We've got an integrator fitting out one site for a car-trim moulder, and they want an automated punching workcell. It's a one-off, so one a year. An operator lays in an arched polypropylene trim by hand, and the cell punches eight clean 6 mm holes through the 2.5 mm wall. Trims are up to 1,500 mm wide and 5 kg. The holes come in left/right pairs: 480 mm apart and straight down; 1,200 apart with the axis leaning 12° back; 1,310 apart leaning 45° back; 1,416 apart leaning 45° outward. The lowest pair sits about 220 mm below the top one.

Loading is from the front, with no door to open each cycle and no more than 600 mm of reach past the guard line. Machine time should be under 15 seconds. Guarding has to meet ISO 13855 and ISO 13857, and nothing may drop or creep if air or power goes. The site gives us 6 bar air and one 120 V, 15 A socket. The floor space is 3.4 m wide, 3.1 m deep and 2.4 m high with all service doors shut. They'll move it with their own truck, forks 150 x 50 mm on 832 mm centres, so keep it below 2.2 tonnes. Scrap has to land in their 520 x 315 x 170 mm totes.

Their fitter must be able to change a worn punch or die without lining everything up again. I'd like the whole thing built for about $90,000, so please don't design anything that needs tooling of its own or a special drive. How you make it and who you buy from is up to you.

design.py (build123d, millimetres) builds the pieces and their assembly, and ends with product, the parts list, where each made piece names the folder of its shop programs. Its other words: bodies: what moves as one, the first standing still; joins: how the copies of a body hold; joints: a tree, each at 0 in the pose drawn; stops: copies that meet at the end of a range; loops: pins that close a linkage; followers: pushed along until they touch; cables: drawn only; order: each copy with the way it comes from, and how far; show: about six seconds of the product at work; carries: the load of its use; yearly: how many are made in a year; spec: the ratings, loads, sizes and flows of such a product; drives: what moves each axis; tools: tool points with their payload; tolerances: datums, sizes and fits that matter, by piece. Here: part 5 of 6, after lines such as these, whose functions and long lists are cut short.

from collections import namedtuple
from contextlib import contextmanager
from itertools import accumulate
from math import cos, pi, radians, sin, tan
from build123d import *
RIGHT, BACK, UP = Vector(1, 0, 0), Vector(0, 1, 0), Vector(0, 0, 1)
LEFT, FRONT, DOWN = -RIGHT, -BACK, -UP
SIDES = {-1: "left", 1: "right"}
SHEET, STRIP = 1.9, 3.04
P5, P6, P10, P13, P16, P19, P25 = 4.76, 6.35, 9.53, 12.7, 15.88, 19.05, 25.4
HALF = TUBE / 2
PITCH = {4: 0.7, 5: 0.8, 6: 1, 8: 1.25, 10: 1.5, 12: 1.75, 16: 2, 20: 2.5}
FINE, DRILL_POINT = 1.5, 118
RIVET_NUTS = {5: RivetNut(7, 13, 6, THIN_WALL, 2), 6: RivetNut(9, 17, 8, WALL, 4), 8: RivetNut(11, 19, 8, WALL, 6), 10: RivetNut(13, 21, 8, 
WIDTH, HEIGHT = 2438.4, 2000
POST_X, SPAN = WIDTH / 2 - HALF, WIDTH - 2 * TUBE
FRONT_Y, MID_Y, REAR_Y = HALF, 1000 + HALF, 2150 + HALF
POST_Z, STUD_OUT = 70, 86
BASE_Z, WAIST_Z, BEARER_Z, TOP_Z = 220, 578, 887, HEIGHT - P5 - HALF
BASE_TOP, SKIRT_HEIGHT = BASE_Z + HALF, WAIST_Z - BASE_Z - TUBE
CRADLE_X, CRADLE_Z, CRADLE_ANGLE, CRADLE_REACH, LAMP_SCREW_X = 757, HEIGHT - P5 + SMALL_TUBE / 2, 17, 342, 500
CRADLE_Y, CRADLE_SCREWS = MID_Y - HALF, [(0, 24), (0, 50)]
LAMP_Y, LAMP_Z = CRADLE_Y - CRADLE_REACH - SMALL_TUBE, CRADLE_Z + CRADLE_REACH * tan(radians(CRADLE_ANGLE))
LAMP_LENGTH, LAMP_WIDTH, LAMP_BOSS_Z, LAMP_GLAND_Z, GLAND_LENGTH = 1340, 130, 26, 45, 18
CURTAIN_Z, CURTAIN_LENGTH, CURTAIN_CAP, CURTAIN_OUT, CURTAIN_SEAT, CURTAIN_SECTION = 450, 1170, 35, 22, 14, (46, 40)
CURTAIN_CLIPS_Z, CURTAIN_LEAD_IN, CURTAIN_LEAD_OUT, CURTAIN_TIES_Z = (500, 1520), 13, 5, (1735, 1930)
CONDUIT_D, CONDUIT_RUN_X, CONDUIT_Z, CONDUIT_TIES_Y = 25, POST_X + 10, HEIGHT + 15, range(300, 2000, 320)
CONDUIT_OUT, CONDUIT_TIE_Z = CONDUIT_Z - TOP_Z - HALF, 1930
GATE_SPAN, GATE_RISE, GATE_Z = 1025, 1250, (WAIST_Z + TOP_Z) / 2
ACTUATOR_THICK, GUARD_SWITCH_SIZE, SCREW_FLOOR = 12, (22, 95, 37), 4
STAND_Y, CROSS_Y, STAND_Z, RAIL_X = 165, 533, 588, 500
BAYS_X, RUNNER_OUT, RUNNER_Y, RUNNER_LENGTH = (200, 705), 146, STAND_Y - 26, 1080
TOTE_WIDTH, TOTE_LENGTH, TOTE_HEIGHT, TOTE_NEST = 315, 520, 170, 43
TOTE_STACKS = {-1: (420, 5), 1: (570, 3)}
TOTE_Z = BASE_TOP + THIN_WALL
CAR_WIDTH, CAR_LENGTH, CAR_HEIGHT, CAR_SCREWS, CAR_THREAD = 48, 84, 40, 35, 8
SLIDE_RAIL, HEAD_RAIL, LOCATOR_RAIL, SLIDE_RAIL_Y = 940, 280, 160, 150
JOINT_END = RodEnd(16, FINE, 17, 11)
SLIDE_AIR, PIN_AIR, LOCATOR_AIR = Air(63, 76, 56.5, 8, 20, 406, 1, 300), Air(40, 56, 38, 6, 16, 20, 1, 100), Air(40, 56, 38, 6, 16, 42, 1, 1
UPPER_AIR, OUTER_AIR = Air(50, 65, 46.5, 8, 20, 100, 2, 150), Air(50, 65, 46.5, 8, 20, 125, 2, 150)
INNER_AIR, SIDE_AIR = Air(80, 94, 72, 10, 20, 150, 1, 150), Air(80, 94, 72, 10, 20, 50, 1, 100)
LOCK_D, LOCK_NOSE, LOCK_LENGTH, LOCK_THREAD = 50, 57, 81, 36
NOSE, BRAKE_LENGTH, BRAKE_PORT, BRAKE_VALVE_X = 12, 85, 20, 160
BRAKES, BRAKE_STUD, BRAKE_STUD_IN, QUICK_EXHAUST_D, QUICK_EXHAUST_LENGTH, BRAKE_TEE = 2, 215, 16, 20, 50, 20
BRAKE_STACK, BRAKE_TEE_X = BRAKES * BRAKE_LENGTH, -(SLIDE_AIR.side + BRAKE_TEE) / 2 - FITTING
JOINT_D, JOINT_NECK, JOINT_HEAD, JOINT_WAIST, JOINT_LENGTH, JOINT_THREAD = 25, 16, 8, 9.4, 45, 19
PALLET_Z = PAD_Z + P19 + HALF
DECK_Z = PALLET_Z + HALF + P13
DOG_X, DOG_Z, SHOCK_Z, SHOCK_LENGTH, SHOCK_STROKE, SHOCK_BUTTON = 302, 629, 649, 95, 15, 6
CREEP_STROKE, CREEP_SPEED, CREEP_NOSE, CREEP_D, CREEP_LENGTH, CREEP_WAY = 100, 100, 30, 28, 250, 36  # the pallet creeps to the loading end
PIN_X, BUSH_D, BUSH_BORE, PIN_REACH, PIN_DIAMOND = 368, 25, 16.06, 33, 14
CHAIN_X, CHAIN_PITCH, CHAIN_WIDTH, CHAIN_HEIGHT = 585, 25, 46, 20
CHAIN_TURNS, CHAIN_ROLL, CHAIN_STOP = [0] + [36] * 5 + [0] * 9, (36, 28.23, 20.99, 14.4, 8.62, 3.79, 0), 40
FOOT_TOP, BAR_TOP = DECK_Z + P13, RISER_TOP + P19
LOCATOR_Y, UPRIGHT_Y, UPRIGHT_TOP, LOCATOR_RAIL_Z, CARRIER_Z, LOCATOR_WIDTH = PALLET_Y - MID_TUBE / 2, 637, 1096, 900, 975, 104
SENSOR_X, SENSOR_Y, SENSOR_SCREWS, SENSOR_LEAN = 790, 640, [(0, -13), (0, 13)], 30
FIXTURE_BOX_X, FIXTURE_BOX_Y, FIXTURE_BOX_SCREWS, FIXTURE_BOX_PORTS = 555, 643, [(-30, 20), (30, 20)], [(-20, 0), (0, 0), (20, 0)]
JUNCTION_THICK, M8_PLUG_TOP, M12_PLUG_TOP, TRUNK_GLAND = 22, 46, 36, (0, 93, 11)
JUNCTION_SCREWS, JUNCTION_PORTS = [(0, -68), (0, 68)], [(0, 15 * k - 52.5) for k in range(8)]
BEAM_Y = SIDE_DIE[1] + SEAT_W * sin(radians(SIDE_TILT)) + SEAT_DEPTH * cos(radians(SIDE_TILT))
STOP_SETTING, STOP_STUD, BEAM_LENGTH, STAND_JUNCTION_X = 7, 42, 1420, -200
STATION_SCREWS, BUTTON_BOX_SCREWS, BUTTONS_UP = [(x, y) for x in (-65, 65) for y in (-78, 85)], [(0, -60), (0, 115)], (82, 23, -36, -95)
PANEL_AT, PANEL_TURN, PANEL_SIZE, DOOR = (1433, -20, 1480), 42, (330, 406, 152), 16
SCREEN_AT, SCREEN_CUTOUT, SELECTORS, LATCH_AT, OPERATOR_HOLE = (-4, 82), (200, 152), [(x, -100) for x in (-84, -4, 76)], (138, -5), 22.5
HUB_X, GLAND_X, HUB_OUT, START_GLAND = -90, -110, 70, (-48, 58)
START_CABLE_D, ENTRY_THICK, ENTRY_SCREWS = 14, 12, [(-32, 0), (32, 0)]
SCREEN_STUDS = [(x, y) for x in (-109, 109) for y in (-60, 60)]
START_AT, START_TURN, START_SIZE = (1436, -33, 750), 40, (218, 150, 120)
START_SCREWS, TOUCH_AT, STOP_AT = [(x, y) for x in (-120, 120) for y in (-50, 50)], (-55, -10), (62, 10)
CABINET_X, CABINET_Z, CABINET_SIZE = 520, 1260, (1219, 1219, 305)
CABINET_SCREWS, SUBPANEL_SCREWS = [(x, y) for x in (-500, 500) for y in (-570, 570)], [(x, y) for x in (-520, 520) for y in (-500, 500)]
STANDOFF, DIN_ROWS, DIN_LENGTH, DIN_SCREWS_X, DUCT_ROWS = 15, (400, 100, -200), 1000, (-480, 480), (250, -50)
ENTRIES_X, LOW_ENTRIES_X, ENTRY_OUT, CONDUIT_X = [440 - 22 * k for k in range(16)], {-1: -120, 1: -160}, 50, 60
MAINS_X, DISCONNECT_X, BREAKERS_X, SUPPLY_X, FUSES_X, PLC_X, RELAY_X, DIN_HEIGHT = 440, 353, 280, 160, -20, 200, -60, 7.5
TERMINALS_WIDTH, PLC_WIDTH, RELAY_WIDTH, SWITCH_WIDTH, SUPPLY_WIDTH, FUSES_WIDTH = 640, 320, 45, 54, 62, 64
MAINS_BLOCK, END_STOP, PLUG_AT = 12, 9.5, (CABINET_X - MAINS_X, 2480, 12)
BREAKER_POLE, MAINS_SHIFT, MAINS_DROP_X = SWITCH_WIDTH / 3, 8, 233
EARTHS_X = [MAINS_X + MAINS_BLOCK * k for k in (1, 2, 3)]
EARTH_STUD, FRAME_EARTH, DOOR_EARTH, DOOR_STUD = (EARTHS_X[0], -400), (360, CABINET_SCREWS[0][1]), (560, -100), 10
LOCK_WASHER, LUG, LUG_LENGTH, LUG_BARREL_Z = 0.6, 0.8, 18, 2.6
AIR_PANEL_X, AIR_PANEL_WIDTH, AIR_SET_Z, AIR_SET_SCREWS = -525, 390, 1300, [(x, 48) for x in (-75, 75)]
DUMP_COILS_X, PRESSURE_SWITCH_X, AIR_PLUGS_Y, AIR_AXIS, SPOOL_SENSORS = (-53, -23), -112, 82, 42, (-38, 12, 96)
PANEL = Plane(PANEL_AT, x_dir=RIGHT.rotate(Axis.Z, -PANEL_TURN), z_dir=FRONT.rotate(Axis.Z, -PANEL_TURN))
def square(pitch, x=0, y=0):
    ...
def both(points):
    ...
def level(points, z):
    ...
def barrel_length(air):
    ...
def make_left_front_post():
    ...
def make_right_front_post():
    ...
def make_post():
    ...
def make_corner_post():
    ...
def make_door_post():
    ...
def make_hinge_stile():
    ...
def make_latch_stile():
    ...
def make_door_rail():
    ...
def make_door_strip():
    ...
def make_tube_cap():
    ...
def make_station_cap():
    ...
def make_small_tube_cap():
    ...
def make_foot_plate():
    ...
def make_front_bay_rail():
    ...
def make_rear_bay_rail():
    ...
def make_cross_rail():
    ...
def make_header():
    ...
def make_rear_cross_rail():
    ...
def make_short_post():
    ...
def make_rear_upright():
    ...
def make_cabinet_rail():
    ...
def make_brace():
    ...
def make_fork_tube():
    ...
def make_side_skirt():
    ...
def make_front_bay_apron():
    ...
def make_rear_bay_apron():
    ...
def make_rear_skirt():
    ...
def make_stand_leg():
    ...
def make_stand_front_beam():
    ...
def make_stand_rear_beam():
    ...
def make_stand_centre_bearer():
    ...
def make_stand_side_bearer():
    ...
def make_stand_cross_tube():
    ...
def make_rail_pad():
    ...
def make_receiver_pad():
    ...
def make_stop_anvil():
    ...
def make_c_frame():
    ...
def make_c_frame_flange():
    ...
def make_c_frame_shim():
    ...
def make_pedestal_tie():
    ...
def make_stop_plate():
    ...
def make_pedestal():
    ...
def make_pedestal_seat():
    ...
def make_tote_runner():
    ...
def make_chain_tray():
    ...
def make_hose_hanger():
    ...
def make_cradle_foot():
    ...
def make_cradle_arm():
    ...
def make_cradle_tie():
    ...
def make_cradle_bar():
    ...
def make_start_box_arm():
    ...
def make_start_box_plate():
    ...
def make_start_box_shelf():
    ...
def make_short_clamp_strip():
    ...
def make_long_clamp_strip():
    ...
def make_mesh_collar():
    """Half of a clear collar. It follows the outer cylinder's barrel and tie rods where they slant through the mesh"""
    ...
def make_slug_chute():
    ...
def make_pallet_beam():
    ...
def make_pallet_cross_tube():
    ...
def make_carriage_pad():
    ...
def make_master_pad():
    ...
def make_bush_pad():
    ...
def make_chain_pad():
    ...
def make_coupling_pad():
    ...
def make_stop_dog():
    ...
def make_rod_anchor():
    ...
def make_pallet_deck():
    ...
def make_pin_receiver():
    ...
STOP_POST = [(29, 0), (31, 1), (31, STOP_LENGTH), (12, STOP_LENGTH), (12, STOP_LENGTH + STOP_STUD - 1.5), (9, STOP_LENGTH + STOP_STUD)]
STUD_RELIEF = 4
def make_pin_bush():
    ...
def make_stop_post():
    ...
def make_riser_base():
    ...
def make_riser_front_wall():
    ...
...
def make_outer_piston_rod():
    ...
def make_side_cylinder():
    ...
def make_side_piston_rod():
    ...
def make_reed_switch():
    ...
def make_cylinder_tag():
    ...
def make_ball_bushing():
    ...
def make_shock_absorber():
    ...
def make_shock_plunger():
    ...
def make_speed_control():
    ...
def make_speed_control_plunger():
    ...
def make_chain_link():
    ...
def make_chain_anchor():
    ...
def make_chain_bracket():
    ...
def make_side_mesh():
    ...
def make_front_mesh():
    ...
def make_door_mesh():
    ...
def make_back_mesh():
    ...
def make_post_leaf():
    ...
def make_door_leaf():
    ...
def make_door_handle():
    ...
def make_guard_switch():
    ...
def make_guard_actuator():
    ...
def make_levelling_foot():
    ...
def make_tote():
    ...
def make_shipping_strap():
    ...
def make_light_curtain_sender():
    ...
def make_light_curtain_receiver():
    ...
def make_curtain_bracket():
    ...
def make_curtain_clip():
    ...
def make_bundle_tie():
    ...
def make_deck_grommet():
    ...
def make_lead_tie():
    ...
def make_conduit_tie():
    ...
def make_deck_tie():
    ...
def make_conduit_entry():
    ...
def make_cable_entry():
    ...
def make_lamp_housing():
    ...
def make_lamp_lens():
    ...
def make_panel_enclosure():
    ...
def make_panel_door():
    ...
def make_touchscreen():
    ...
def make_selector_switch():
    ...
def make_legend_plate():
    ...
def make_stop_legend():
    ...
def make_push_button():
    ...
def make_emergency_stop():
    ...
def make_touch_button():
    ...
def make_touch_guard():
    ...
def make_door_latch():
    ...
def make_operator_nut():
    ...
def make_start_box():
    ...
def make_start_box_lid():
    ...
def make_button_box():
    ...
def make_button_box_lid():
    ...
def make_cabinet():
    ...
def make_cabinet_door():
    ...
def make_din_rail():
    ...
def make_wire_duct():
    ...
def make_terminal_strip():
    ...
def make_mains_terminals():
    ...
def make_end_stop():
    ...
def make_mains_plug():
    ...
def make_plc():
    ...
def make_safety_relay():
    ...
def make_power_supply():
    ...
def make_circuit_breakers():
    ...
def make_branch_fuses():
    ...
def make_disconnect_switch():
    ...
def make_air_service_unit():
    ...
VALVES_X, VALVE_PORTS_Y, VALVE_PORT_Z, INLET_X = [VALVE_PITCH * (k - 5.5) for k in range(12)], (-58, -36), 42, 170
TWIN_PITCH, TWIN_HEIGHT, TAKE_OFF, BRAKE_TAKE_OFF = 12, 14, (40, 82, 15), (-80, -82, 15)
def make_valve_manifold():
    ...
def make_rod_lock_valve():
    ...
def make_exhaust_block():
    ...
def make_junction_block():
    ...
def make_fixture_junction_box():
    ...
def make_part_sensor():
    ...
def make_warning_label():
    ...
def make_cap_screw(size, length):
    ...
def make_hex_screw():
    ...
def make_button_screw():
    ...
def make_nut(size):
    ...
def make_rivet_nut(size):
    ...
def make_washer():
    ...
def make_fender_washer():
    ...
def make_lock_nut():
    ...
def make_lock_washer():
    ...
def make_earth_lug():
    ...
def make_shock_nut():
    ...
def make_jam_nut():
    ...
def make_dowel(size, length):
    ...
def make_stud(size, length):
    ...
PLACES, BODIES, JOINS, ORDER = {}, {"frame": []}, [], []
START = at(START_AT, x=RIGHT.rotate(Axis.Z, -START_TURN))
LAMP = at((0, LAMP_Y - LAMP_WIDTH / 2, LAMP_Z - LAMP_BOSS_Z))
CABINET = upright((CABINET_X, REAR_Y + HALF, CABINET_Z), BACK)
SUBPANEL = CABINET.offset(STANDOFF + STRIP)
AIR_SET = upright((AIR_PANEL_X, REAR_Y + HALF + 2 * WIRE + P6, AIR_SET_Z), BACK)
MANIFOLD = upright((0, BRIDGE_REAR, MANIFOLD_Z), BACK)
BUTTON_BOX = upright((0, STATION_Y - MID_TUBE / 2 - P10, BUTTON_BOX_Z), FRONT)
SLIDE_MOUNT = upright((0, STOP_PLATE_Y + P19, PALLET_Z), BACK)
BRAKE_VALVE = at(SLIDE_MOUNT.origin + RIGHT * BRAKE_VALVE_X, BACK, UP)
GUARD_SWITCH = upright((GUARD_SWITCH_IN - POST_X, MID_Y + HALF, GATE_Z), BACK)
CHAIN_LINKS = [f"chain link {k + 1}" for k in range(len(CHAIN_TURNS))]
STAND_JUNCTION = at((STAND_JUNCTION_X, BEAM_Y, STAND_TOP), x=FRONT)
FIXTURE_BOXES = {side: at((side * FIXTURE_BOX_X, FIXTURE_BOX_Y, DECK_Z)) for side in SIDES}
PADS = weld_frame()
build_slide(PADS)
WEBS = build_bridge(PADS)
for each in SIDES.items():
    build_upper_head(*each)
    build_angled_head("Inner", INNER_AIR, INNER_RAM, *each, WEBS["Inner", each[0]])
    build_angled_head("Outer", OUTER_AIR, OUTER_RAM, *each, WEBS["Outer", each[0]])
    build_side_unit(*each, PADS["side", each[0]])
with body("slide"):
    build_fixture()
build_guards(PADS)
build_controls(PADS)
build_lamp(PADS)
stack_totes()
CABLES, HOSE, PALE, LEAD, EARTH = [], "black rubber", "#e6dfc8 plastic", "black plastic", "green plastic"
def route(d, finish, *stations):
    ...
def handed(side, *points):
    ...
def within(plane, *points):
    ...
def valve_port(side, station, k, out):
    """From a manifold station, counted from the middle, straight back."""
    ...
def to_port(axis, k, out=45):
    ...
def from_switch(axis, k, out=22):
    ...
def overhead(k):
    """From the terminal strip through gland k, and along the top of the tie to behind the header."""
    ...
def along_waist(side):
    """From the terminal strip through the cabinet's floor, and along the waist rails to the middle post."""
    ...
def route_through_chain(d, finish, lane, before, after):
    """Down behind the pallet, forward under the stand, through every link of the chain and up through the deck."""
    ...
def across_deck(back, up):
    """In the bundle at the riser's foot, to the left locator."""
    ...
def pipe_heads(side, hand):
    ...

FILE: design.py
def pipe_stand_and_pallet():
    plugs = [within(STAND_JUNCTION, (x, y, 175), (x, y, M8_PLUG_TOP)) for x, y in reversed(JUNCTION_PORTS)]
    for k in (0, 1):
        route(10, HOSE, *valve_port(-1, 0, k, 1150 + 14 * k), (-12, 1325 + 300 * k, 960), *to_port("slide", k, 60))
        route(3, LEAD, *from_switch("slide", k, 40), *plugs[k])
    route(6, LEAD, *overhead(0), (-100, 1170, HEIGHT), (-100, 1170, 1100), (-70, BEAM_Y, 900), *within(STAND_JUNCTION, (0, 130, TRUNK_GLAND[2]), TRUNK_GLAND))
    supply = MANIFOLD.from_local_coords(BRAKE_TAKE_OFF)
    route(6, HOSE, supply, supply + DOWN * 50, *within(BRAKE_VALVE, (300, -80, 8), (0, -80, 8), (0, -38, 8)))
    route(7, PALE, *within(BRAKE_VALVE, (0, -38, BRAKE_PORT)), *within(SLIDE_MOUNT, (BRAKE_TEE_X - BRAKE_TEE / 2, 0, BRAKE_PORT)))
    route(7, PALE, *within(SLIDE_MOUNT, (BRAKE_TEE_X, 0, BRAKE_PORT + BRAKE_TEE / 2), (BRAKE_TEE_X, 0, BRAKE_LENGTH + BRAKE_PORT - BRAKE_TEE / 2)))
    route(4, LEAD, *overhead(5), *within(BRAKE_VALVE, (HEIGHT - PALLET_Z, 105, 14), (0, 105, 14), (0, 72, 14)))
    for side, hand in SIDES.items():
        box, locator, first = FIXTURE_BOXES[side], f"{hand} locator", 0 if side < 0 else 3
        for k in (0, 1):
            across = across_deck(2, 6 * k - 3) if side < 0 else [(490, 700, DECK_Z + 150)]
            port, bend = (point + RIGHT * side * TWIN_PITCH / 2 for point in valve_port(1, 0, k, 1095 + 10 * k))
            route(6, HOSE, port + BACK * TWIN_HEIGHT, bend, *handed(side, (100, 1095 + 10 * k, 900), (100, 1095 + 10 * k, 600), (PIN_X, 800, 600)), *to_port(f"{hand} shot pin", k))
            route(3, LEAD, *from_switch(f"{hand} shot pin", k, 60), *handed(side, (420, 1100, 600), (420, 1100, 810)), *plugs[4 - side + k])
            route_through_chain(6, PALE, first + k, valve_port(side, 1, k, 1070 + 10 * k), [*across, *handed(side, (475, 600, DECK_Z + 70 + 130 * k)), locator, *to_port(locator, k, 50)])
            route(3, LEAD, locator, *from_switch(locator, k, 45), "slide", *within(box, (*FIXTURE_BOX_PORTS[1 - side * k], 85), (*FIXTURE_BOX_PORTS[1 - side * k], M12_PLUG_TOP)))
        route(4, LEAD, "slide", *handed(side, (SENSOR_X - 25, SENSOR_Y, DECK_Z + 30), (650, SENSOR_Y, DECK_Z + 30)),
              *within(box, (side * 65, 0, 75), (*FIXTURE_BOX_PORTS[1 + side], 75), (*FIXTURE_BOX_PORTS[1 + side], M12_PLUG_TOP)))
        head = [*overhead(4 if side < 0 else 6), (180 + 4 * side, 1160, HEIGHT), (180 + 4 * side, 1160, 1100)]
        tail = [*across_deck(-4, 0), (-470, 700, DECK_Z + 110)] if side < 0 else []
        route_through_chain(5, LEAD, first + 2, head, [*tail, *within(box, (0, 45, 90), (0, 45, 48))])


def wire_controls():
    height = PANEL_SIZE[1] / 2
    route(12, "blue plastic", *within(AIR_SET, (165, 0, AIR_AXIS), (260, 0, AIR_AXIS)), (AIR_PANEL_X - 260, 2290, 8), (AIR_PANEL_X - 260, 2540, 8))
    route(12, HOSE, *within(AIR_SET, (-165, 0, AIR_AXIS), (-250, 0, AIR_AXIS), (-250, HEIGHT + 5 - AIR_SET_Z, AIR_AXIS)), (-36, REAR_Y - 80, HEIGHT + 5), (-36, 1300, HEIGHT + 5),
          (-INLET_X, 1180, HEIGHT + 5), *within(MANIFOLD, (INLET_X, 0, 189), (INLET_X, 0, VALVE_PORT_Z)))
    route(8, LEAD, *overhead(3), (165, 1175, HEIGHT), *within(MANIFOLD, (-INLET_X, 0, 184), (-INLET_X, 0, VALVE_PORT_Z)))
    route(8, LEAD, *overhead(10), (0, 980, HEIGHT + 7), (0, 900, 1975), *within(BUTTON_BOX, (0, 233, 22), (0, 125, 22), (0, BUTTONS_UP[0] + 7, 38)))
    for upper, lower in zip(BUTTONS_UP, BUTTONS_UP[1:]):
        route(4, LEAD, *within(BUTTON_BOX, (0, upper - 7, 42), (0, lower + 7, 42)))
    for k, x in zip((2, 13, 14), (*DUMP_COILS_X, PRESSURE_SWITCH_X)):
        route(6, LEAD, *overhead(k)[:2], *within(AIR_SET, (x, HEIGHT - AIR_SET_Z, AIR_AXIS), (x, AIR_PLUGS_Y, AIR_AXIS)))
    x, y, z = SPOOL_SENSORS
    route(6, LEAD, *overhead(15)[:2], *within(AIR_SET, (x, HEIGHT - AIR_SET_Z, z), (x, y, z + 40), SPOOL_SENSORS))
    route(6, LEAD, *along_waist(-1), *within(GUARD_SWITCH, (0, WAIST_Z + HALF + CURTAIN_LEAD_OUT - GATE_Z, 10), (0, -GUARD_SWITCH_SIZE[1] / 2, 10)))
    route(7, LEAD, *overhead(9), (60, MID_Y - 25, HEIGHT), (CRADLE_X - 130, MID_Y - 25, HEIGHT), (CRADLE_X - 45, CRADLE_Y, CRADLE_Z + 30),
          (CRADLE_X, CRADLE_Y - 40, CRADLE_Z + 40), (CRADLE_X, LAMP_Y, LAMP_Z + 36),
          *within(LAMP, (CRADLE_X, 0, LAMP_GLAND_Z), (LAMP_LENGTH / 2 + GLAND_LENGTH, 0, LAMP_GLAND_Z)))
    for side, k in zip(SIDES, (7, 12)):
        down_post = [(MID_Y + 32, HEIGHT + 4), (-18, HEIGHT + 12), (-CURTAIN_LEAD_OUT, CURTAIN_TIES_Z[1] + 18), (-CURTAIN_LEAD_OUT, CURTAIN_TIES_Z[0] - 20),
                     (-CURTAIN_OUT, CURTAIN_Z + CURTAIN_LENGTH + 50), (-CURTAIN_OUT, CURTAIN_Z + CURTAIN_LENGTH)]
        route(5, LEAD, *overhead(k), *handed(side, (70, *down_post[0]), *((POST_X - CURTAIN_LEAD_IN, y, z) for y, z in down_post)))

    top, hub, x = CONDUIT_Z, HUB_OUT - PANEL_SIZE[2], CONDUIT_RUN_X
    route(CONDUIT_D, "#9a9ca4 plastic", *within(CABINET, (CONDUIT_X, DIN_ROWS[0] + 30, ENTRY_OUT), (CONDUIT_X, top + 10 - CABINET_Z, ENTRY_OUT)), (620, REAR_Y, top), (x, REAR_Y, top),
          (x, 200, top), (x, 40, top + 22), (x, -CONDUIT_OUT, top + 22), (x, -CONDUIT_OUT, 1780), *within(PANEL, (HUB_X, height + 130, hub), (HUB_X, height - 20, hub)))
    route(8, LEAD, *within(PANEL, (HUB_X, height - 20, hub), (HUB_X, 130, hub), (-60, 82, hub), (-40, 82, -50)))
    for k, (u, v) in enumerate(SELECTORS):
        route(4, LEAD, *within(PANEL, (HUB_X, height - 20, hub), (HUB_X, 0, hub - 5 * k), (u, v, hub), (u, v, -39)))
    gland = -START_SIZE[0] / 2
    route(START_CABLE_D, HOSE, *within(PANEL, (HUB_X, height - 20, hub), (HUB_X, 100, hub - 20), (GLAND_X, -100, hub), (GLAND_X, -height - ENTRY_THICK, hub), (GLAND_X, -height - 75, hub)),
          (1260, 40, 1225), (1242, 10, 1100), (1242, 20, 900), *within(START, (gland - 95, *START_GLAND), (gland + 15, *START_GLAND)))
    for (u, v), seat in ((TOUCH_AT, 4), (STOP_AT, 1)):
        route(5, LEAD, *within(START, (gland + 15, *START_GLAND), (u, v, 45), (u, v, START_SIZE[2] + seat - 40)))

    # In the cabinet: mains cord and earths, terminals to disconnect to breakers to supply, 24 V through the fuses to the strip, and the looms of the PLC and the safety relay
    top, middle, low = DIN_ROWS
    out, lug, (first, second, third) = ENTRY_OUT - STANDOFF - STRIP, LOCK_WASHER + LUG_BARREL_Z, EARTHS_X
    (frame_x, frame_y), (door_x, door_y), door = FRAME_EARTH, DOOR_EARTH, CABINET_SIZE[2] - SHEET - lug
    route(10, HOSE, PLUG_AT, *within(SUBPANEL, (MAINS_X, PLUG_AT[2] - CABINET_Z, out), (MAINS_X, low - 30, out)))
    route(3, EARTH, *within(SUBPANEL, (first, low - 30, out), (first, low - 80, out), (first, EARTH_STUD[1] + 60, lug), (first, EARTH_STUD[1] + LUG_LENGTH, lug)))
    route(3, EARTH, *within(SUBPANEL, *((x, low + y, out) for x, y in ((second, 30), (second, 112), (SUPPLY_X + 60, 112), (SUPPLY_X + 60, -40), (SUPPLY_X + SUPPLY_WIDTH / 2, -40)))))
    route(3, EARTH, *within(CABINET, (third, low - 30, ENTRY_OUT), (third, frame_y, 40), (frame_x + 60, frame_y, SHEET + lug), (frame_x + LUG_LENGTH, frame_y, SHEET + lug)))
    route(3, EARTH, *within(CABINET, (third, low + 30, ENTRY_OUT), (third, low + 70, ENTRY_OUT), (door_x, low + 70, 130), (door_x, door_y - 200, 210),
                            (door_x, door_y - 200, door), (door_x, door_y - LUG_LENGTH, door)))
    live = MAINS_X - MAINS_BLOCK / 2
    feed = [(live, 30), (live, 70), (MAINS_X - 40, 70), (MAINS_X - 40, -90), (DISCONNECT_X, -90), (DISCONNECT_X, -40)]
    switched = [(DISCONNECT_X, 40), (DISCONNECT_X, 90)]
    to_supply = [(MAINS_DROP_X, 90), (MAINS_DROP_X, -100), (SUPPLY_X, -100), (SUPPLY_X, -62)]
    branch, main = (BREAKERS_X + MAINS_SHIFT + k * BREAKER_POLE for k in (0, 1))
    line = [feed, [*switched, (main, 90), (main, 43)], [(main, -43), (main, -70), (branch, -70), (branch, -43)], [(branch, 43), (branch, 90), *to_supply]]
    neutral = [feed, [*switched, *to_supply]]
    for shift, mains, links in ((-MAINS_SHIFT, "black plastic", line), (MAINS_SHIFT, "white plastic", neutral)):
        for link in links:
            route(3, mains, *within(SUBPANEL, *((x + shift, low + y, out + shift) for x, y in link)))
    plus = [(SUPPLY_X - 20, 62), (SUPPLY_X - 20, 100), (FUSES_X + 90, 100), (FUSES_X + 90, -80), (FUSES_X, -80), (FUSES_X, -36)]
    route(3, "blue plastic", *within(SUBPANEL, *((x, low + y, out) for x, y in plus)))
    route(8, "blue plastic", *within(SUBPANEL, (FUSES_X, low + 36, out), (FUSES_X, top - 30, out)))
    route(3, "white plastic", *within(SUBPANEL, (SUPPLY_X + 20, low + 62, out), (SUPPLY_X + 20, DUCT_ROWS[1], out), (20, DUCT_ROWS[1], out), (20, top - 30, out)))
    for x in (RELAY_X, PLC_X - 100, PLC_X, PLC_X + 100):
        route(8, "blue plastic", *within(SUBPANEL, (x, middle + 50, out), (x, top - 30, out)))


for each in SIDES.items():
    pipe_heads(*each)
pipe_stand_and_pallet()
wire_controls()

# Cords across the totes, for shipping
for hand, (y, count) in TOTE_STACKS.items():
    rim, edge = TOTE_Z + TOTE_HEIGHT + (count - 1) * TOTE_NEST + 8, BAYS_X[1] + TOTE_WIDTH / 2 + 14
    route(6, PALE, *handed(hand, (RAIL_X + HALF, y + (140 if hand < 0 else -40), max(rim, STAND_Z - 25)), (edge, y - 80, rim), (edge, y - 80, BASE_TOP + 90), (BAYS_X[1] + RUNNER_OUT + 2, y - 80, BASE_TOP + 20)))


# ---------------------------------------------------------------- Pieces

STEEL, WHITE, ORANGE, BLACK, OXIDE = "mild steel S235", "#e8e6da paint", "#f4731c paint", "black paint", "blackened steel"
MADE = [
    (STEEL, WHITE, "Left front post, Right front post, Post, Corner post, Tube cap, Small tube cap, Foot plate, Front bay rail, Rear bay rail, Cross rail, "
                   "Rear cross rail, Short post, Rear upright, Cabinet rail, Brace, Fork tube, Side skirt, Front bay apron, Rear bay apron, Rear skirt, Stand leg, Stand front beam, Stand rear beam, "
                   "Stand centre bearer, Stand side bearer, Stand cross tube, Rail pad, Receiver pad, Stop plate, Pedestal, Pedestal seat, Tote runner, Chain tray, "
                   "Header, Cradle foot, Cradle arm, Cradle tie, Cradle bar, Start box arm, Start box plate, Start box shelf, Slug chute, Riser base, Riser front wall, Riser rear wall, Riser end, Riser top, End nest cheek, "
                   "Inner die post, Outer die post, Side die post, Die seat, Locator upright, Sensor pad, Bridge front plate, Bridge rear plate, Tag plate, Bridge pad, "
                   "Bridge foot, Bridge end plate, Bridge top plate, Inner web, Outer web, Head base, Inner mount, Outer mount, Side mount, Side base, Panel bracket, Air panel, "
                   "C-frame, C-frame flange, Pedestal tie, Lift stop, Door post, Hinge stile, Latch stile, Door rail, Door strip"),
    (STEEL, ORANGE, "Pallet beam, Pallet cross tube, Pallet cap, Carriage pad, Master pad, Bush pad, Chain pad, Coupling pad, Stop dog, Rod anchor, Side saddle, Backing bar, Station base"),
    (STEEL, BLACK, "Short clamp strip, Long clamp strip, Head deck, Bracket back, Bracket gusset, Bracket shelf, Station block, Station block lid, Station column, "
                   "Station cap, Station plate, Stop anvil"),
    (STEEL, "dark grey paint", "Hose hanger, End nest foot"),
    (STEEL, OXIDE, "Pin receiver, Nest bar, Guide collar"),
    (STEEL, "steel", "Pallet deck"),
    (STEEL, "zinc steel", "C-frame shim, Head shim, Side shim, Subpanel"),
    ("steel C45", OXIDE, "Tool plate, Inner ram, Outer ram, Side tool block, Gauge pin, Stop post"),
    ("alloy steel 42CrMo4", OXIDE, "Punch retainer, Die holder, Connecting block, Floating joint"),
    ("tool steel O1", "steel", "Punch, Die button, Pin bush"),
    ("hardened shaft steel", "steel", "Guide rod"),
    ("aluminium 6061-T6", "aluminium", "Rest post, Locator carrier, Locator yoke"),
    ("acetal (POM)", "#f0eee2 plastic", "Centre key, Locator pad, Rest knob"),
    ("acetal (POM)", "black plastic", "Edge nest, End nest"),
    ("acetal (POM)", "dark grey plastic", "Crown nest"),
    ("TPU", "black rubber", "Stripper"),
    ("PET", "clear", "Mesh collar"),
]
SHARED = {"Pallet cap": "Tube cap"}


def threads(points, d, depth, way=DOWN, male=False, pitch=None):
    return [{"male": male, "d": d, "pitch": pitch or PITCH[d], "from": Vector(point), "to": Vector(point) + way * depth} for point in points]


def bought(name, finish, material, grams, threaded=()):
    return {"bought": name, "finish": finish, "material": material, "grams": grams, **({"threads": threaded} if threaded else {})}


def cylinder_name(air, extra=""):
    return f"{'tandem ' * (air.stages > 1)}double-acting pneumatic cylinder {air.bore} x {air.stroke}, 10 bar, with flow controls{extra}"


def cylinder_unit(kind, air, case_grams, rod_grams, end=JOINT_END, extra=""):
    nuts = threads(level(square(air.pattern), 0), air.screw, 18, UP) + threads(level(square(air.pattern), barrel_length(air)), air.screw, 18)
    nuts += threads([(0, 0, -LOCK_NOSE)], LOCK_THREAD, 18, UP, pitch=FINE) if kind == "Upper" else []
    tip = threads([(0, 0, end.free - REACH[kind])], end.size, end.free + end.engaged, male=True, pitch=end.pitch) if end else ()
    return {f"{kind} cylinder": bought(cylinder_name(air, extra), "aluminium", "aluminium", case_grams, nuts),
            f"{kind} piston rod": bought(cylinder_name(air, extra), "chrome", "steel", rod_grams, tip)}


SCREWED = {"Gauge pin": threads([(0, 0, GAUGE_PIN[-1][1])], 10, 11, male=True),
           "Locator upright": threads([(0, UPRIGHT_TOP - FOOT_TOP, P19 / 2)], 10, 19, FRONT),
           "Stop post": threads([(0, 0, STOP_POST[-1][1])], 12, STOP_STUD - STUD_RELIEF, male=True),
           "Stop dog": threads([(0, SHOCK_Z - DOG_Z, P19)], 20, P19, pitch=FINE),
           "Floating joint": threads([(0, 0, JOINT_LENGTH)], JOINT_END.size, JOINT_THREAD, pitch=JOINT_END.pitch),
           "Foot plate": threads([(STUD_OUT, 0, P19)], 20, P19),
           "Stop plate": threads(level(both([(DOG_X, 0)]), P19), 12, P19)}
M22, CHECKED = threads([(0, 0, 0)], 22, 16, male=True, pitch=FINE), " and piloted check valve with manual bleed"
END_LOCKED, HINGE_NAME = ", end lock" + CHECKED, "surface hinge 73 x 60 for guard doors"
LAMP_NAME, SHOCK_NAME = "vapour-tight LED lamp 24 V 36 W", "hydraulic shock absorber M20x1.5, 15 stroke, 58 J, with return spring"
CREEP_NAME = f"hydraulic speed control damper M20x1.5, {CREEP_STROKE} stroke, 350 J, relief at 3.5 kN, set and sealed at {CREEP_SPEED} mm/s, with return spring"
PANEL_NAME, START_NAME = "NEMA 12 enclosure 406 x 330 x 152 with hinged door", "NEMA 12 push-button enclosure 218 x 150 x 120"
BUTTON_BOX_NAME, CABINET_NAME = "NEMA 12 push-button enclosure, four holes", "NEMA 12 cabinet 48 x 48 x 12 inch with hinged door and glands"
BOUGHT = {
    **cylinder_unit("Slide", SLIDE_AIR, 2900, 1700, extra=" (meter-out) and a meter-in soft-start valve in each port"),
    **cylinder_unit("Shot pin", PIN_AIR, 520, 200, None, ", non-rotating rod and hardened diamond locating pin"),
    **cylinder_unit("Locator", LOCATOR_AIR, 570, 290, extra=CHECKED),
    **cylinder_unit("Upper", UPPER_AIR, 1600, 1500),
    **cylinder_unit("Inner", INNER_AIR, 2300, 800, extra=END_LOCKED),
    **cylinder_unit("Outer", OUTER_AIR, 1600, 1050, extra=END_LOCKED),
    **cylinder_unit("Side", SIDE_AIR, 1700, 750, extra=END_LOCKED),
    "Rod lock": bought("spring-applied, air-released rod brake for a 20 mm rod, 2.5 kN", "#c8231c paint", "aluminium", 520,
                       threads([(0, 0, LOCK_LENGTH)], LOCK_THREAD, 15, UP, male=True, pitch=FINE)),
    "Slide brake": bought("spring-applied, air-released rod brake for a 20 mm rod, 3.3 kN, rated for emergency braking, with quick exhaust, gripping in 30 ms",
                          "aluminium", "aluminium", 1850),
    "Slide rail": bought(f"profile rail HGR25 x {SLIDE_RAIL}", "#7a4c3a paint", "steel", 3020),
    "Head rail": bought(f"profile rail HGR25 x {HEAD_RAIL}", "#5a463e paint", "steel", 900),
    "Locator rail": bought(f"profile rail HGR25 x {LOCATOR_RAIL}", "steel", "steel", 510),
    "Carriage": bought("linear ball bearing carriage HGH25CA with wipers", "blackened steel", "steel", 510, threads(level(square(CAR_SCREWS), CAR_HEIGHT), 6, CAR_THREAD)),
    "Ball bushing": bought("flanged linear ball bearing for 1.5 inch shaft, sealed, matched to its shaft for light preload", "blackened steel", "steel", 1100),
    "Shock absorber": bought(SHOCK_NAME, "blackened steel", "steel", 170, threads([(0, 0, 0)], 20, SHOCK_LENGTH, male=True, pitch=FINE)),
    "Shock plunger": bought(SHOCK_NAME, "chrome", "steel", 22),
    "Speed control": bought(CREEP_NAME, "blackened steel", "steel", 750, threads([(0, 0, 0)], 20, CREEP_NOSE, male=True, pitch=FINE)),
    "Speed control plunger": bought(CREEP_NAME, "chrome", "steel", 140),
    "Shock nut": {"bought": "ISO4035 M20x1.5"},
    "Jam nut": {"bought": "ISO4035 M16x1.5"},
    **{f"Rivet nut M{size}": {**bought(f"knurled blind rivet nut M{size}, small countersunk head", "zinc steel", "steel", nut.grams,
                                       threads([(0, 0, -nut.plain)], size, nut.length - nut.plain)), "set": True} for size, nut in RIVET_NUTS.items()},
    "Deck grommet": bought("rubber grommet for a 44 mm hole", "black rubber", "rubber", 10),
    "Bundle tie": {**bought("cable tie 7.6 x 370", "white plastic", "PA6", 4), "flexible": True},
    "End stop": bought("end stop with rail clip and set screw", "grey plastic", "PA6 V0", 12),
    "Mains plug": bought("moulded plug NEMA 5-15P, 120 V 15 A", "black plastic", "PVC", 35),
    "Reed switch": bought("cylinder reed switch 24 V with tie-rod clip", "black plastic", "PA6", 12),
    "Cylinder tag": bought("clip-on warning tag", "#f2dc2a plastic", "PVC", 10),
    "Chain link": bought("energy chain link 46 x 20, pitch 25, R38", "black plastic", "PA6-GF30", 7),
    "Chain anchor": bought("fixed end bracket with strain relief for a 46 x 20 cable carrier", "black plastic", "PA6-GF30", 15),
    "Chain bracket": bought("moving end bracket with strain relief for a 46 x 20 cable carrier", "black plastic", "PA6-GF30", 22),
    "Side mesh": bought("welded wire mesh 25 x 1.6, cut to 2175 x 1350", "black paint", "steel", 4200),
    "Front mesh": bought("welded wire mesh 25 x 1.6, cut to 1025 x 1075", "black paint", "steel", 1750),
    "Door mesh": bought("welded wire mesh 25 x 1.6, cut to 1050 x 1250", "black paint", "steel", 2100),
    "Fender washer": bought("fender washer 1/4 x 1 1/2 inch", "blackened steel", "steel", 14),
    "Post leaf": bought(HINGE_NAME, "black paint", "zinc", 130),
    "Door leaf": bought(HINGE_NAME, "black paint", "zinc", 120),
    "Door handle": bought("bridge handle, 120 between holes", "black plastic", "PA6-GF30", 60),
    "Guard switch": bought("coded safety door switch 24 V 1 W, two channels, with 50 N latching magnet", "black plastic", "PBT-GF30", 120),
    "Guard actuator": bought("coded target with keeper plate for the guard door", "black plastic", "PBT-GF30", 50),
    "Back mesh": bought("welded wire mesh 25 x 1.6, cut to 1075 x 1350", "black paint", "steel", 2350),

    "Levelling foot": bought("levelling mount M20 with steel pad", "black paint", "steel", 4300, threads([(0, 0, 40)], 20, 102, UP, male=True)),
    "Tote": bought("nesting tote 520 x 315 x 170", "#737876 plastic", "HDPE", 1000),
    "Shipping strap": {**bought("polyester strap 19 x 0.8", "#cfc8b4 plastic", "PET", 35), "flexible": True},
    "Warning label": bought("self-adhesive warning plate", "black plastic", "ABS", 16),
    "Light curtain sender": bought("type 4 safety light curtain sender 24 V 5 W, resolution 14", "#f0b818 paint", "aluminium", 2100),
    "Light curtain receiver": bought("type 4 safety light curtain receiver 24 V 5 W, resolution 14, response 10 ms", "#f0b818 paint", "aluminium", 2100),
    "Curtain bracket": bought("end bracket for curtain bar", "black plastic", "PA6-GF30", 80),
    "Curtain clip": bought("side clip for curtain bar", "black plastic", "PA6", 30),
    "Lead tie": bought("adhesive tie mount 19 x 19 with tie", "black plastic", "PA6", 1),
    "Conduit tie": bought("adhesive tie mount 28 x 28 with tie", "black plastic", "PA6", 3),
    "Deck tie": bought("adhesive stand-off tie mount 19 x 19 with tie", "black plastic", "PA6", 2),
    "Conduit entry": bought("cable entry frame with 25 mm grommet", "black plastic", "PA6", 45),
    "Cable entry": bought("cable entry frame with 14 mm grommet", "black plastic", "PA6", 35),
    "Lamp housing": bought(LAMP_NAME, "#f6f3dc plastic", "PC", 2200, threads([(side * LAMP_SCREW_X, LAMP_WIDTH / 2, LAMP_BOSS_Z) for side in SIDES], 6, 16, FRONT)),
    "Lamp lens": bought(LAMP_NAME, "clear", "PC", 750),
    "Panel enclosure": bought(PANEL_NAME, "#d6d5c4 paint", "steel", 5000),
    "Panel door": bought(PANEL_NAME, "#c9c9b6 paint", "steel", 1900),
    "Touchscreen": bought("touchscreen HMI 24 V 12 W", "#2c2c34 plastic", "PC", 1200, threads(level(SCREEN_STUDS, 0), 4, 10, male=True)),
    "Selector switch": bought("22 mm selector switch 24 V", "black plastic", "PA6", 45, M22),
    "Push button": bought("22 mm push button 24 V", "black plastic", "PA6", 40, M22),
    "Pilot button": bought("22 mm red push button 24 V", "#d8452a plastic", "PA6", 40, M22),
    "Emergency stop": bought("22 mm emergency stop button 24 V, two channels", "#c8231c plastic", "PA6", 70, M22),
    "Touch button": bought("optical touch button 24 V 1 W", "black plastic", "PC", 110, M22),
    "Touch guard": bought("field cover for the start control", "#f0cc20 plastic", "PP", 80),
    "Legend plate": bought("legend plate for 22 mm operator", "aluminium", "aluminium", 7),
    "Stop legend": bought("yellow legend disc 64", "#f2dc2a plastic", "PVC", 4),
    "Door latch": bought("quarter-turn door latch", "black paint", "zinc", 60, M22),
    "Operator nut": bought("ring nut M22x1.5", "black plastic", "PA6", 3, threads([(0, 0, 6)], 22, 6, pitch=FINE)),
    "Start box": bought(START_NAME, WHITE, "steel", 1700),
    "Start box lid": bought(START_NAME, WHITE, "steel", 620),
    "Button box": bought(BUTTON_BOX_NAME, "#b4b4ac paint", "steel", 1000),
    "Button box lid": bought(BUTTON_BOX_NAME, "#b4b4ac paint", "steel", 490),
    "Cabinet": bought(CABINET_NAME, "#dcdfd6 paint", "steel", 43000, threads(level(SUBPANEL_SCREWS, STANDOFF), 8, 12)),
    "Cabinet door": bought(CABINET_NAME, "#dcdfd6 paint", "steel", 23500, threads([(*DOOR_EARTH, -SHEET)], 5, DOOR_STUD, male=True)),
    "DIN rail": bought("DIN rail 35 x 7.5 x 1000", "zinc steel", "steel", 350),
    "Wire duct": bought("slotted duct 60 x 60 x 1000", "grey plastic", "PVC", 400),
    "Terminal strip": bought("80 terminal blocks 2.5 mm2 each with its rail clip", "grey plastic", "PA6 V0", 800),
    "Mains terminals": bought("live, neutral and three earth terminal blocks 4 mm2, each with its rail clip", "grey plastic", "PA6 V0", 100),
    "Earth lug": bought("ring terminal M5 for the earth wire", "zinc steel", "copper", 2),
    "Lock washer": bought("serrated lock washer M5", "zinc steel", "steel", 0.3),
    "PLC": bought("PLC 24 V 15 W, 48 inputs, 32 outputs, with rail clip", "dark grey plastic", "PC V0", 1400),
    "Safety relay": bought("two-channel safety relay 24 V 3 W, solid-state outputs, response 5 ms, with rail clip", "#f0cc20 plastic", "PC V0", 350),
    "Power supply": bought("power supply 120 V to 24 V 10 A with rail clip", "aluminium", "aluminium", 900),
    "Circuit breakers": bought("circuit breakers 15 A, 6 A and 4 A, each with its rail clip", "white plastic", "PA6 V0", 380),
    "Branch fuses": bought("eight bridged fuse terminals 24 V, with six 1 A and two 2 A fuses, each with its rail clip", "dark grey plastic", "PA6 V0", 160),
    "Disconnect switch": bought("door-coupled disconnect switch 120 V 25 A with rail clip", "dark grey plastic", "PA6 V0", 380),
    "Air service unit": bought("air service unit 3/8: lock-out, filter-regulator, two-channel soft-start dump valve 24 V 4 W with spool sensors, pressure switch",
                               "#c4c6c8 paint", "aluminium", 3200),
    "Valve manifold": bought("manifold of twelve 5-port solenoid valves 24 V 12 W", "#c4c6c8 paint", "aluminium", 5600),
    "Rod lock valve": bought("fast-switching 3/2 solenoid valve 24 V 1 W, response 5 ms", "#c4c6c8 paint", "aluminium", 190),
    "Exhaust block": bought("quick exhaust block 3/8", "black paint", "aluminium", 420),
    "Junction block": bought("sensor junction block 24 V, 8 x M8", "#e8581c plastic", "PBT-GF30", 180),
    "Fixture junction box": bought("sensor junction box 24 V, M12 sockets", "#e8581c plastic", "PBT-GF30", 300),
    "Part sensor": bought("photoelectric sensor 24 V 1 W with background suppression, 150 mm", "#3550c0 plastic", "ABS", 110),
}


def copies(name, piece):
    return [where * piece for where in PLACES[name]]


if __name__ == "__main__":
    assembly = Compound(children=[
        *copies("Left front post", make_left_front_post()),  # Left front post
        *copies("Tube cap", make_tube_cap()),  # Tube cap
        *copies("Foot plate", make_foot_plate()),  # Foot plate
        *copies("Front bay rail", make_front_bay_rail()),  # Front bay rail
        *copies("Door post", make_door_post()),  # Door post
        *copies("Rear bay rail", make_rear_bay_rail()),  # Rear bay rail
        *copies("Corner post", make_corner_post()),  # Corner post
        *copies("Short post", make_short_post()),  # Short post
        *copies("Side skirt", make_side_skirt()),  # Side skirt
        *copies("Front bay apron", make_front_bay_apron()),  # Front bay apron
        *copies("Rear bay apron", make_rear_bay_apron()),  # Rear bay apron
        *copies("Bridge pad", make_bridge_pad()),  # Bridge pad
        *copies("Cross rail", make_cross_rail()),  # Cross rail
        *copies("Header", make_header()),  # Header
        *copies("Rear cross rail", make_rear_cross_rail()),  # Rear cross rail
        *copies("Right front post", make_right_front_post()),  # Right front post
        *copies("Post", make_post()),  # Post
        *copies("Rear upright", make_rear_upright()),  # Rear upright
        *copies("Rear skirt", make_rear_skirt()),  # Rear skirt
        *copies("Cabinet rail", make_cabinet_rail()),  # Cabinet rail
        *copies("Fork tube", make_fork_tube()),  # Fork tube
        *copies("Brace", make_brace()),  # Brace
        *copies("Hose hanger", make_hose_hanger()),  # Hose hanger
        *copies("Tote runner", make_tote_runner()),  # Tote runner
        *copies("Stand leg", make_stand_leg()),  # Stand leg
        *copies("Stand front beam", make_stand_front_beam()),  # Stand front beam
        *copies("Stand rear beam", make_stand_rear_beam()),  # Stand rear beam
        *copies("C-frame", make_c_frame()),  # C-frame
        *copies("Stand side bearer", make_stand_side_bearer()),  # Stand side bearer
        *copies("Stand centre bearer", make_stand_centre_bearer()),  # Stand centre bearer
        *copies("Rail pad", make_rail_pad()),  # Rail pad
        *copies("Stop plate", make_stop_plate()),  # Stop plate
        *copies("Stand cross tube", make_stand_cross_tube()),  # Stand cross tube
        *copies("Receiver pad", make_receiver_pad()),  # Receiver pad
        *copies("Stop anvil", make_stop_anvil()),  # Stop anvil
        *copies("C-frame flange", make_c_frame_flange()),  # C-frame flange
        *copies("Pedestal", make_pedestal()),  # Pedestal
        *copies("Pedestal tie", make_pedestal_tie()),  # Pedestal tie
        *copies("Pedestal seat", make_pedestal_seat()),  # Pedestal seat
        *copies("Chain tray", make_chain_tray()),  # Chain tray
        *copies("Start box arm", make_start_box_arm()),  # Start box arm
        *copies("Start box plate", make_start_box_plate()),  # Start box plate
        *copies("Levelling foot", make_levelling_foot()),  # Levelling foot
        *copies("Slide rail", make_slide_rail()),  # Slide rail
        *copies("Pin receiver", make_pin_receiver()),  # Pin receiver
        *copies("Pin bush", make_pin_bush()),  # Pin bush
        *copies("Shot pin piston rod", make_shot_pin_piston_rod()),  # Shot pin piston rod
        *copies("Shot pin cylinder", make_shot_pin_cylinder()),  # Shot pin cylinder
        *copies("Reed switch", make_reed_switch()),  # Reed switch
        *copies("Stop post", make_stop_post()),  # Stop post
        *copies("Rivet nut M6", make_rivet_nut(6)),  # Rivet nut M6
        *copies("Slug chute", make_slug_chute()),  # Slug chute
        *copies("Chain anchor", make_chain_anchor()),  # Chain anchor
        *copies("Junction block", make_junction_block()),  # Junction block
        *copies("Slide piston rod", make_slide_piston_rod()),  # Slide piston rod
        *copies("Slide cylinder", make_slide_cylinder()),  # Slide cylinder
        *copies("Slide brake", make_slide_brake()),  # Slide brake
        *copies("Rod lock valve", make_rod_lock_valve()),  # Rod lock valve
        *copies("Jam nut", make_jam_nut()),  # Jam nut
        *copies("Floating joint", make_floating_joint()),  # Floating joint
        *copies("Carriage", make_carriage()),  # Carriage
        *copies("Pallet beam", make_pallet_beam()),  # Pallet beam
        *copies("Pallet cross tube", make_pallet_cross_tube()),  # Pallet cross tube
        *copies("Carriage pad", make_carriage_pad()),  # Carriage pad
        *copies("Master pad", make_master_pad()),  # Master pad
        *copies("Pallet cap", make_tube_cap()),  # Pallet cap
        *copies("Coupling pad", make_coupling_pad()),  # Coupling pad
        *copies("Chain pad", make_chain_pad()),  # Chain pad
        *copies("Stop dog", make_stop_dog()),  # Stop dog
        *copies("Rod anchor", make_rod_anchor()),  # Rod anchor
        *copies("Bush pad", make_bush_pad()),  # Bush pad
        *copies("Pallet deck", make_pallet_deck()),  # Pallet deck
        *copies("Chain bracket", make_chain_bracket()),  # Chain bracket
        *copies("Shock plunger", make_shock_plunger()),  # Shock plunger
        *copies("Shock absorber", make_shock_absorber()),  # Shock absorber
        *copies("Speed control", make_speed_control()),  # Speed control
        *copies("Speed control plunger", make_speed_control_plunger()),  # Speed control plunger
        *copies("Shock nut", make_shock_nut()),  # Shock nut
        *copies("Connecting block", make_connecting_block()),  # Connecting block
        *copies("Deck grommet", make_deck_grommet()),  # Deck grommet
        *copies("Chain link", make_chain_link()),  # Chain link
        *copies("Bridge front plate", make_bridge_front_plate()),  # Bridge front plate
        *copies("Inner web", make_inner_web()),  # Inner web
        *copies("Outer web", make_outer_web()),  # Outer web
        *copies("Bridge end plate", make_bridge_end_plate()),  # Bridge end plate
        *copies("Bridge rear plate", make_bridge_rear_plate()),  # Bridge rear plate
        *copies("Bridge top plate", make_bridge_top_plate()),  # Bridge top plate
        *copies("Bridge foot", make_bridge_foot()),  # Bridge foot
        *copies("C-frame shim", make_c_frame_shim()),  # C-frame shim
        *copies("Warning label", make_warning_label()),  # Warning label
        *copies("Tag plate", make_tag_plate()),  # Tag plate
        *copies("Head deck", make_head_deck()),  # Head deck
        *copies("Bracket back", make_bracket_back()),  # Bracket back
        *copies("Bracket gusset", make_bracket_gusset()),  # Bracket gusset
        *copies("Bracket shelf", make_bracket_shelf()),  # Bracket shelf
        *copies("Valve manifold", make_valve_manifold()),  # Valve manifold
        *copies("Ball bushing", make_ball_bushing()),  # Ball bushing
        *copies("Upper piston rod", make_upper_piston_rod()),  # Upper piston rod
        *copies("Upper cylinder", make_upper_cylinder()),  # Upper cylinder
        *copies("Rod lock", make_rod_lock()),  # Rod lock
        *copies("Cylinder tag", make_cylinder_tag()),  # Cylinder tag
        *copies("Tool plate", make_tool_plate()),  # Tool plate
        *copies("Punch retainer", make_punch_retainer()),  # Punch retainer
        *copies("Punch", make_punch()),  # Punch
        *copies("Stripper", make_stripper()),  # Stripper
        *copies("Guide rod", make_guide_rod()),  # Guide rod
        *copies("Guide collar", make_guide_collar()),  # Guide collar
        *copies("Head shim", make_head_shim()),  # Head shim
        *copies("Head base", make_head_base()),  # Head base
        *copies("Inner mount", make_inner_mount()),  # Inner mount
        *copies("Head rail", make_head_rail()),  # Head rail
        *copies("Inner piston rod", make_inner_piston_rod()),  # Inner piston rod
        *copies("Inner cylinder", make_inner_cylinder()),  # Inner cylinder
        *copies("Inner ram", make_inner_ram()),  # Inner ram
        *copies("Outer mount", make_outer_mount()),  # Outer mount
        *copies("Outer piston rod", make_outer_piston_rod()),  # Outer piston rod
        *copies("Outer cylinder", make_outer_cylinder()),  # Outer cylinder
        *copies("Outer ram", make_outer_ram()),  # Outer ram
        *copies("Side shim", make_side_shim()),  # Side shim
        *copies("Side base", make_side_base()),  # Side base
        *copies("Side mount", make_side_mount()),  # Side mount
        *copies("Side piston rod", make_side_piston_rod()),  # Side piston rod
        *copies("Side cylinder", make_side_cylinder()),  # Side cylinder
        *copies("Side saddle", make_side_saddle()),  # Side saddle
        *copies("Backing bar", make_backing_bar()),  # Backing bar
        *copies("Side tool block", make_side_tool_block()),  # Side tool block
        *copies("Riser base", make_riser_base()),  # Riser base
        *copies("Riser front wall", make_riser_front_wall()),  # Riser front wall
        *copies("Riser rear wall", make_riser_rear_wall()),  # Riser rear wall
        *copies("Riser end", make_riser_end()),  # Riser end
        *copies("Riser top", make_riser_top()),  # Riser top
        *copies("Locator upright", make_locator_upright()),  # Locator upright
        *copies("Lift stop", make_lift_stop()),  # Lift stop
        *copies("Nest bar", make_nest_bar()),  # Nest bar
        *copies("Die holder", make_die_holder()),  # Die holder
        *copies("Die button", make_die_button()),  # Die button
        *copies("Centre key", make_centre_key()),  # Centre key
        *copies("Crown nest", make_crown_nest()),  # Crown nest
        *copies("Edge nest", make_edge_nest()),  # Edge nest
        *copies("End nest foot", make_end_nest_foot()),  # End nest foot
        *copies("Inner die post", make_inner_die_post()),  # Inner die post
        *copies("Die seat", make_die_seat()),  # Die seat
        *copies("Outer die post", make_outer_die_post()),  # Outer die post
        *copies("Side die post", make_side_die_post()),  # Side die post
        *copies("End nest cheek", make_end_nest_cheek()),  # End nest cheek
        *copies("End nest", make_end_nest()),  # End nest
        *copies("Rest post", make_rest_post()),  # Rest post
        *copies("Rest knob", make_rest_knob()),  # Rest knob
        *copies("Sensor pad", make_sensor_pad()),  # Sensor pad
        *copies("Part sensor", make_part_sensor()),  # Part sensor
        *copies("Fixture junction box", make_fixture_junction_box()),  # Fixture junction box
        *copies("Locator rail", make_locator_rail()),  # Locator rail
        *copies("Gauge pin", make_gauge_pin()),  # Gauge pin
        *copies("Locator piston rod", make_locator_piston_rod()),  # Locator piston rod
        *copies("Locator cylinder", make_locator_cylinder()),  # Locator cylinder
        *copies("Locator carrier", make_locator_carrier()),  # Locator carrier
        *copies("Locator yoke", make_locator_yoke()),  # Locator yoke
        *copies("Locator pad", make_locator_pad()),  # Locator pad
        *copies("Deck tie", make_deck_tie()),  # Deck tie
        *copies("Lead tie", make_lead_tie()),  # Lead tie
        *copies("Front mesh", make_front_mesh()),  # Front mesh
        *copies("Side mesh", make_side_mesh()),  # Side mesh
        *copies("Back mesh", make_back_mesh()),  # Back mesh
        *copies("Short clamp strip", make_short_clamp_strip()),  # Short clamp strip
        *copies("Panel bracket", make_panel_bracket()),  # Panel bracket
        *copies("Long clamp strip", make_long_clamp_strip()),  # Long clamp strip
        *copies("Mesh collar", make_mesh_collar()),  # Mesh collar
        *copies("Fender washer", make_fender_washer()),  # Fender washer
        *copies("Lock nut", make_lock_nut()),  # Lock nut
        *copies("Air panel", make_air_panel()),  # Air panel
        *copies("Air service unit", make_air_service_unit()),  # Air service unit
        *copies("Guard switch", make_guard_switch()),  # Guard switch
        *copies("Hinge stile", make_hinge_stile()),  # Hinge stile
        *copies("Door rail", make_door_rail()),  # Door rail
        *copies("Latch stile", make_latch_stile()),  # Latch stile
        *copies("Rivet nut M5", make_rivet_nut(5)),  # Rivet nut M5
        *copies("Door mesh", make_door_mesh()),  # Door mesh
        *copies("Door strip", make_door_strip()),  # Door strip
        *copies("Guard actuator", make_guard_actuator()),  # Guard actuator
        *copies("Door handle", make_door_handle()),  # Door handle
        *copies("Post leaf", make_post_leaf()),  # Post leaf
        *copies("Door leaf", make_door_leaf()),  # Door leaf
        *copies("Curtain bracket", make_curtain_bracket()),  # Curtain bracket
        *copies("Light curtain sender", make_light_curtain_sender()),  # Light curtain sender
        *copies("Curtain clip", make_curtain_clip()),  # Curtain clip
        *copies("Light curtain receiver", make_light_curtain_receiver()),  # Light curtain receiver
        *copies("Conduit tie", make_conduit_tie()),  # Conduit tie
        *copies("Bundle tie", make_bundle_tie()),  # Bundle tie
        *copies("Station base", make_station_base()),  # Station base
        *copies("Station block", make_station_block()),  # Station block
        *copies("Station block lid", make_station_block_lid()),  # Station block lid
        *copies("Station column", make_station_column()),  # Station column
        *copies("Station cap", make_station_cap()),  # Station cap
        *copies("Station plate", make_station_plate()),  # Station plate
        *copies("Button box", make_button_box()),  # Button box
        *copies("Button box lid", make_button_box_lid()),  # Button box lid
        *copies("Legend plate", make_legend_plate()),  # Legend plate
        *copies("Push button", make_push_button()),  # Push button
        *copies("Operator nut", make_operator_nut()),  # Operator nut
        *copies("Pilot button", make_push_button()),  # Pilot button
        *copies("Exhaust block", make_exhaust_block()),  # Exhaust block
        *copies("Panel enclosure", make_panel_enclosure()),  # Panel enclosure
        *copies("Conduit entry", make_conduit_entry()),  # Conduit entry
        *copies("Cable entry", make_cable_entry()),  # Cable entry
        *copies("Panel door", make_panel_door()),  # Panel door
        *copies("Touchscreen", make_touchscreen()),  # Touchscreen
        *copies("Selector switch", make_selector_switch()),  # Selector switch
        *copies("Door latch", make_door_latch()),  # Door latch
        *copies("Start box shelf", make_start_box_shelf()),  # Start box shelf
        *copies("Start box", make_start_box()),  # Start box
        *copies("Start box lid", make_start_box_lid()),  # Start box lid
        *copies("Touch guard", make_touch_guard()),  # Touch guard
        *copies("Touch button", make_touch_button()),  # Touch button
        *copies("Stop legend", make_stop_legend()),  # Stop legend
        *copies("Emergency stop", make_emergency_stop()),  # Emergency stop
        *copies("Rivet nut M10", make_rivet_nut(10)),  # Rivet nut M10
        *copies("Cabinet", make_cabinet()),  # Cabinet
        *copies("Lock washer", make_lock_washer()),  # Lock washer
        *copies("Earth lug", make_earth_lug()),  # Earth lug
        *copies("Subpanel", make_subpanel()),  # Subpanel
        *copies("DIN rail", make_din_rail()),  # DIN rail
        *copies("Wire duct", make_wire_duct()),  # Wire duct
        *copies("End stop", make_end_stop()),  # End stop
        *copies("Terminal strip", make_terminal_strip()),  # Terminal strip
        *copies("PLC", make_plc()),  # PLC
        *copies("Safety relay", make_safety_relay()),  # Safety relay
        *copies("Mains terminals", make_mains_terminals()),  # Mains terminals
        *copies("Disconnect switch", make_disconnect_switch()),  # Disconnect switch
        *copies("Circuit breakers", make_circuit_breakers()),  # Circuit breakers
        *copies("Power supply", make_power_supply()),  # Power supply
        *copies("Branch fuses", make_branch_fuses()),  # Branch fuses
        *copies("Cabinet door", make_cabinet_door()),  # Cabinet door
        *copies("Mains plug", make_mains_plug()),  # Mains plug
        *copies("Rivet nut M8", make_rivet_nut(8)),  # Rivet nut M8
        *copies("Cradle bar", make_cradle_bar()),  # Cradle bar
        *copies("Small tube cap", make_small_tube_cap()),  # Small tube cap
        *copies("Cradle arm", make_cradle_arm()),  # Cradle arm
        *copies("Cradle foot", make_cradle_foot()),  # Cradle foot
        *copies("Cradle tie", make_cradle_tie()),  # Cradle tie
        *copies("Lamp housing", make_lamp_housing()),  # Lamp housing
        *copies("Lamp lens", make_lamp_lens()),  # Lamp lens
        *copies("Tote", make_tote()),  # Tote
        *copies("Shipping strap", make_shipping_strap()),  # Shipping strap
        *copies("Button screw", make_button_screw()),  # Button screw
        *copies("Dowel 6x20", make_dowel(6, 20)),  # Dowel 6x20
        *copies("Dowel 8x24", make_dowel(8, 24)),  # Dowel 8x24
        *copies("Dowel 8x30", make_dowel(8, 30)),  # Dowel 8x30
        *copies("Hex screw", make_hex_screw()),  # Hex screw
        *copies("Nut M4", make_nut(4)),  # Nut M4
        *copies("Nut M5", make_nut(5)),  # Nut M5
        *copies("Nut M8", make_nut(8)),  # Nut M8
        *copies("Nut M12", make_nut(12)),  # Nut M12
        *copies("Nut M20", make_nut(20)),  # Nut M20
        *copies("Screw M4x20", make_cap_screw(4, 20)),  # Screw M4x20
        *copies("Screw M4x30", make_cap_screw(4, 30)),  # Screw M4x30
        *copies("Screw M4x35", make_cap_screw(4, 35)),  # Screw M4x35
        *copies("Screw M5x8", make_cap_screw(5, 8)),  # Screw M5x8
        *copies("Screw M5x10", make_cap_screw(5, 10)),  # Screw M5x10
        *copies("Screw M5x16", make_cap_screw(5, 16)),  # Screw M5x16
        *copies("Screw M5x20", make_cap_screw(5, 20)),  # Screw M5x20
        *copies("Screw M5x25", make_cap_screw(5, 25)),  # Screw M5x25
        *copies("Screw M5x55", make_cap_screw(5, 55)),  # Screw M5x55
        *copies("Screw M6x8", make_cap_screw(6, 8)),  # Screw M6x8
        *copies("Screw M6x16", make_cap_screw(6, 16)),  # Screw M6x16
        *copies("Screw M6x20", make_cap_screw(6, 20)),  # Screw M6x20
        *copies("Screw M6x25", make_cap_screw(6, 25)),  # Screw M6x25
        *copies("Screw M6x30", make_cap_screw(6, 30)),  # Screw M6x30
        *copies("Screw M6x35", make_cap_screw(6, 35)),  # Screw M6x35
        *copies("Screw M6x40", make_cap_screw(6, 40)),  # Screw M6x40
        *copies("Screw M6x45", make_cap_screw(6, 45)),  # Screw M6x45
        *copies("Screw M6x65", make_cap_screw(6, 65)),  # Screw M6x65
        *copies("Screw M6x80", make_cap_screw(6, 80)),  # Screw M6x80
        *copies("Screw M8x12", make_cap_screw(8, 12)),  # Screw M8x12
        *copies("Screw M8x16", make_cap_screw(8, 16)),  # Screw M8x16
        *copies("Screw M8x20", make_cap_screw(8, 20)),  # Screw M8x20
        *copies("Screw M8x30", make_cap_screw(8, 30)),  # Screw M8x30
        *copies("Screw M8x35", make_cap_screw(8, 35)),  # Screw M8x35
        *copies("Screw M8x55", make_cap_screw(8, 55)),  # Screw M8x55
        *copies("Screw M8x65", make_cap_screw(8, 65)),  # Screw M8x65
        *copies("Screw M10x20", make_cap_screw(10, 20)),  # Screw M10x20
        *copies("Screw M10x25", make_cap_screw(10, 25)),  # Screw M10x25
        *copies("Screw M10x35", make_cap_screw(10, 35)),  # Screw M10x35
        *copies("Screw M10x40", make_cap_screw(10, 40)),  # Screw M10x40
        *copies("Screw M12x30", make_cap_screw(12, 30)),  # Screw M12x30
        *copies("Screw M12x35", make_cap_screw(12, 35)),  # Screw M12x35
        *copies("Screw M12x40", make_cap_screw(12, 40)),  # Screw M12x40
        *copies("Stud M8x130", make_stud(8, 130)),  # Stud M8x130
        *copies("Stud M8x215", make_stud(8, 215)),  # Stud M8x215
        *copies("Stud M12x35", make_stud(12, 35)),  # Stud M12x35
        *copies("Stud M12x45", make_stud(12, 45)),  # Stud M12x45
        *copies("Washer", make_washer()),  # Washer
    ])


def rolled(pitches):
    """The slide and the chain's hinges, with the pallet so many pitches out."""
    links, sixths = divmod(round(3 * pitches), 6)
    first, last, between = CHAIN_ROLL[sixths], CHAIN_ROLL[-1 - sixths], sum(map(bool, CHAIN_TURNS)) - 1
    turns = [0] * (1 + links) + [first, *[(180 - first - last) / between] * between, last] + [0] * len(CHAIN_TURNS)
    hinges = {name: round(turn - drawn, 3) for name, turn, drawn in zip(CHAIN_LINKS, turns, CHAIN_TURNS)}
    return {"move": {"slide": pitches * CHAIN_PITCH, **hinges}, "seconds": round(CHAIN_PITCH / SLIDE_AIR.speed + 0.001, 3), "steady": True}


def stroke(down, up, seconds):
    """One pair of heads punches while the pair before it draws back."""
    return {"move": {name: travel * (f" {down} " in name) for name, travel in HEADS.items() if name.split()[1] in (down, up)}, "seconds": seconds}
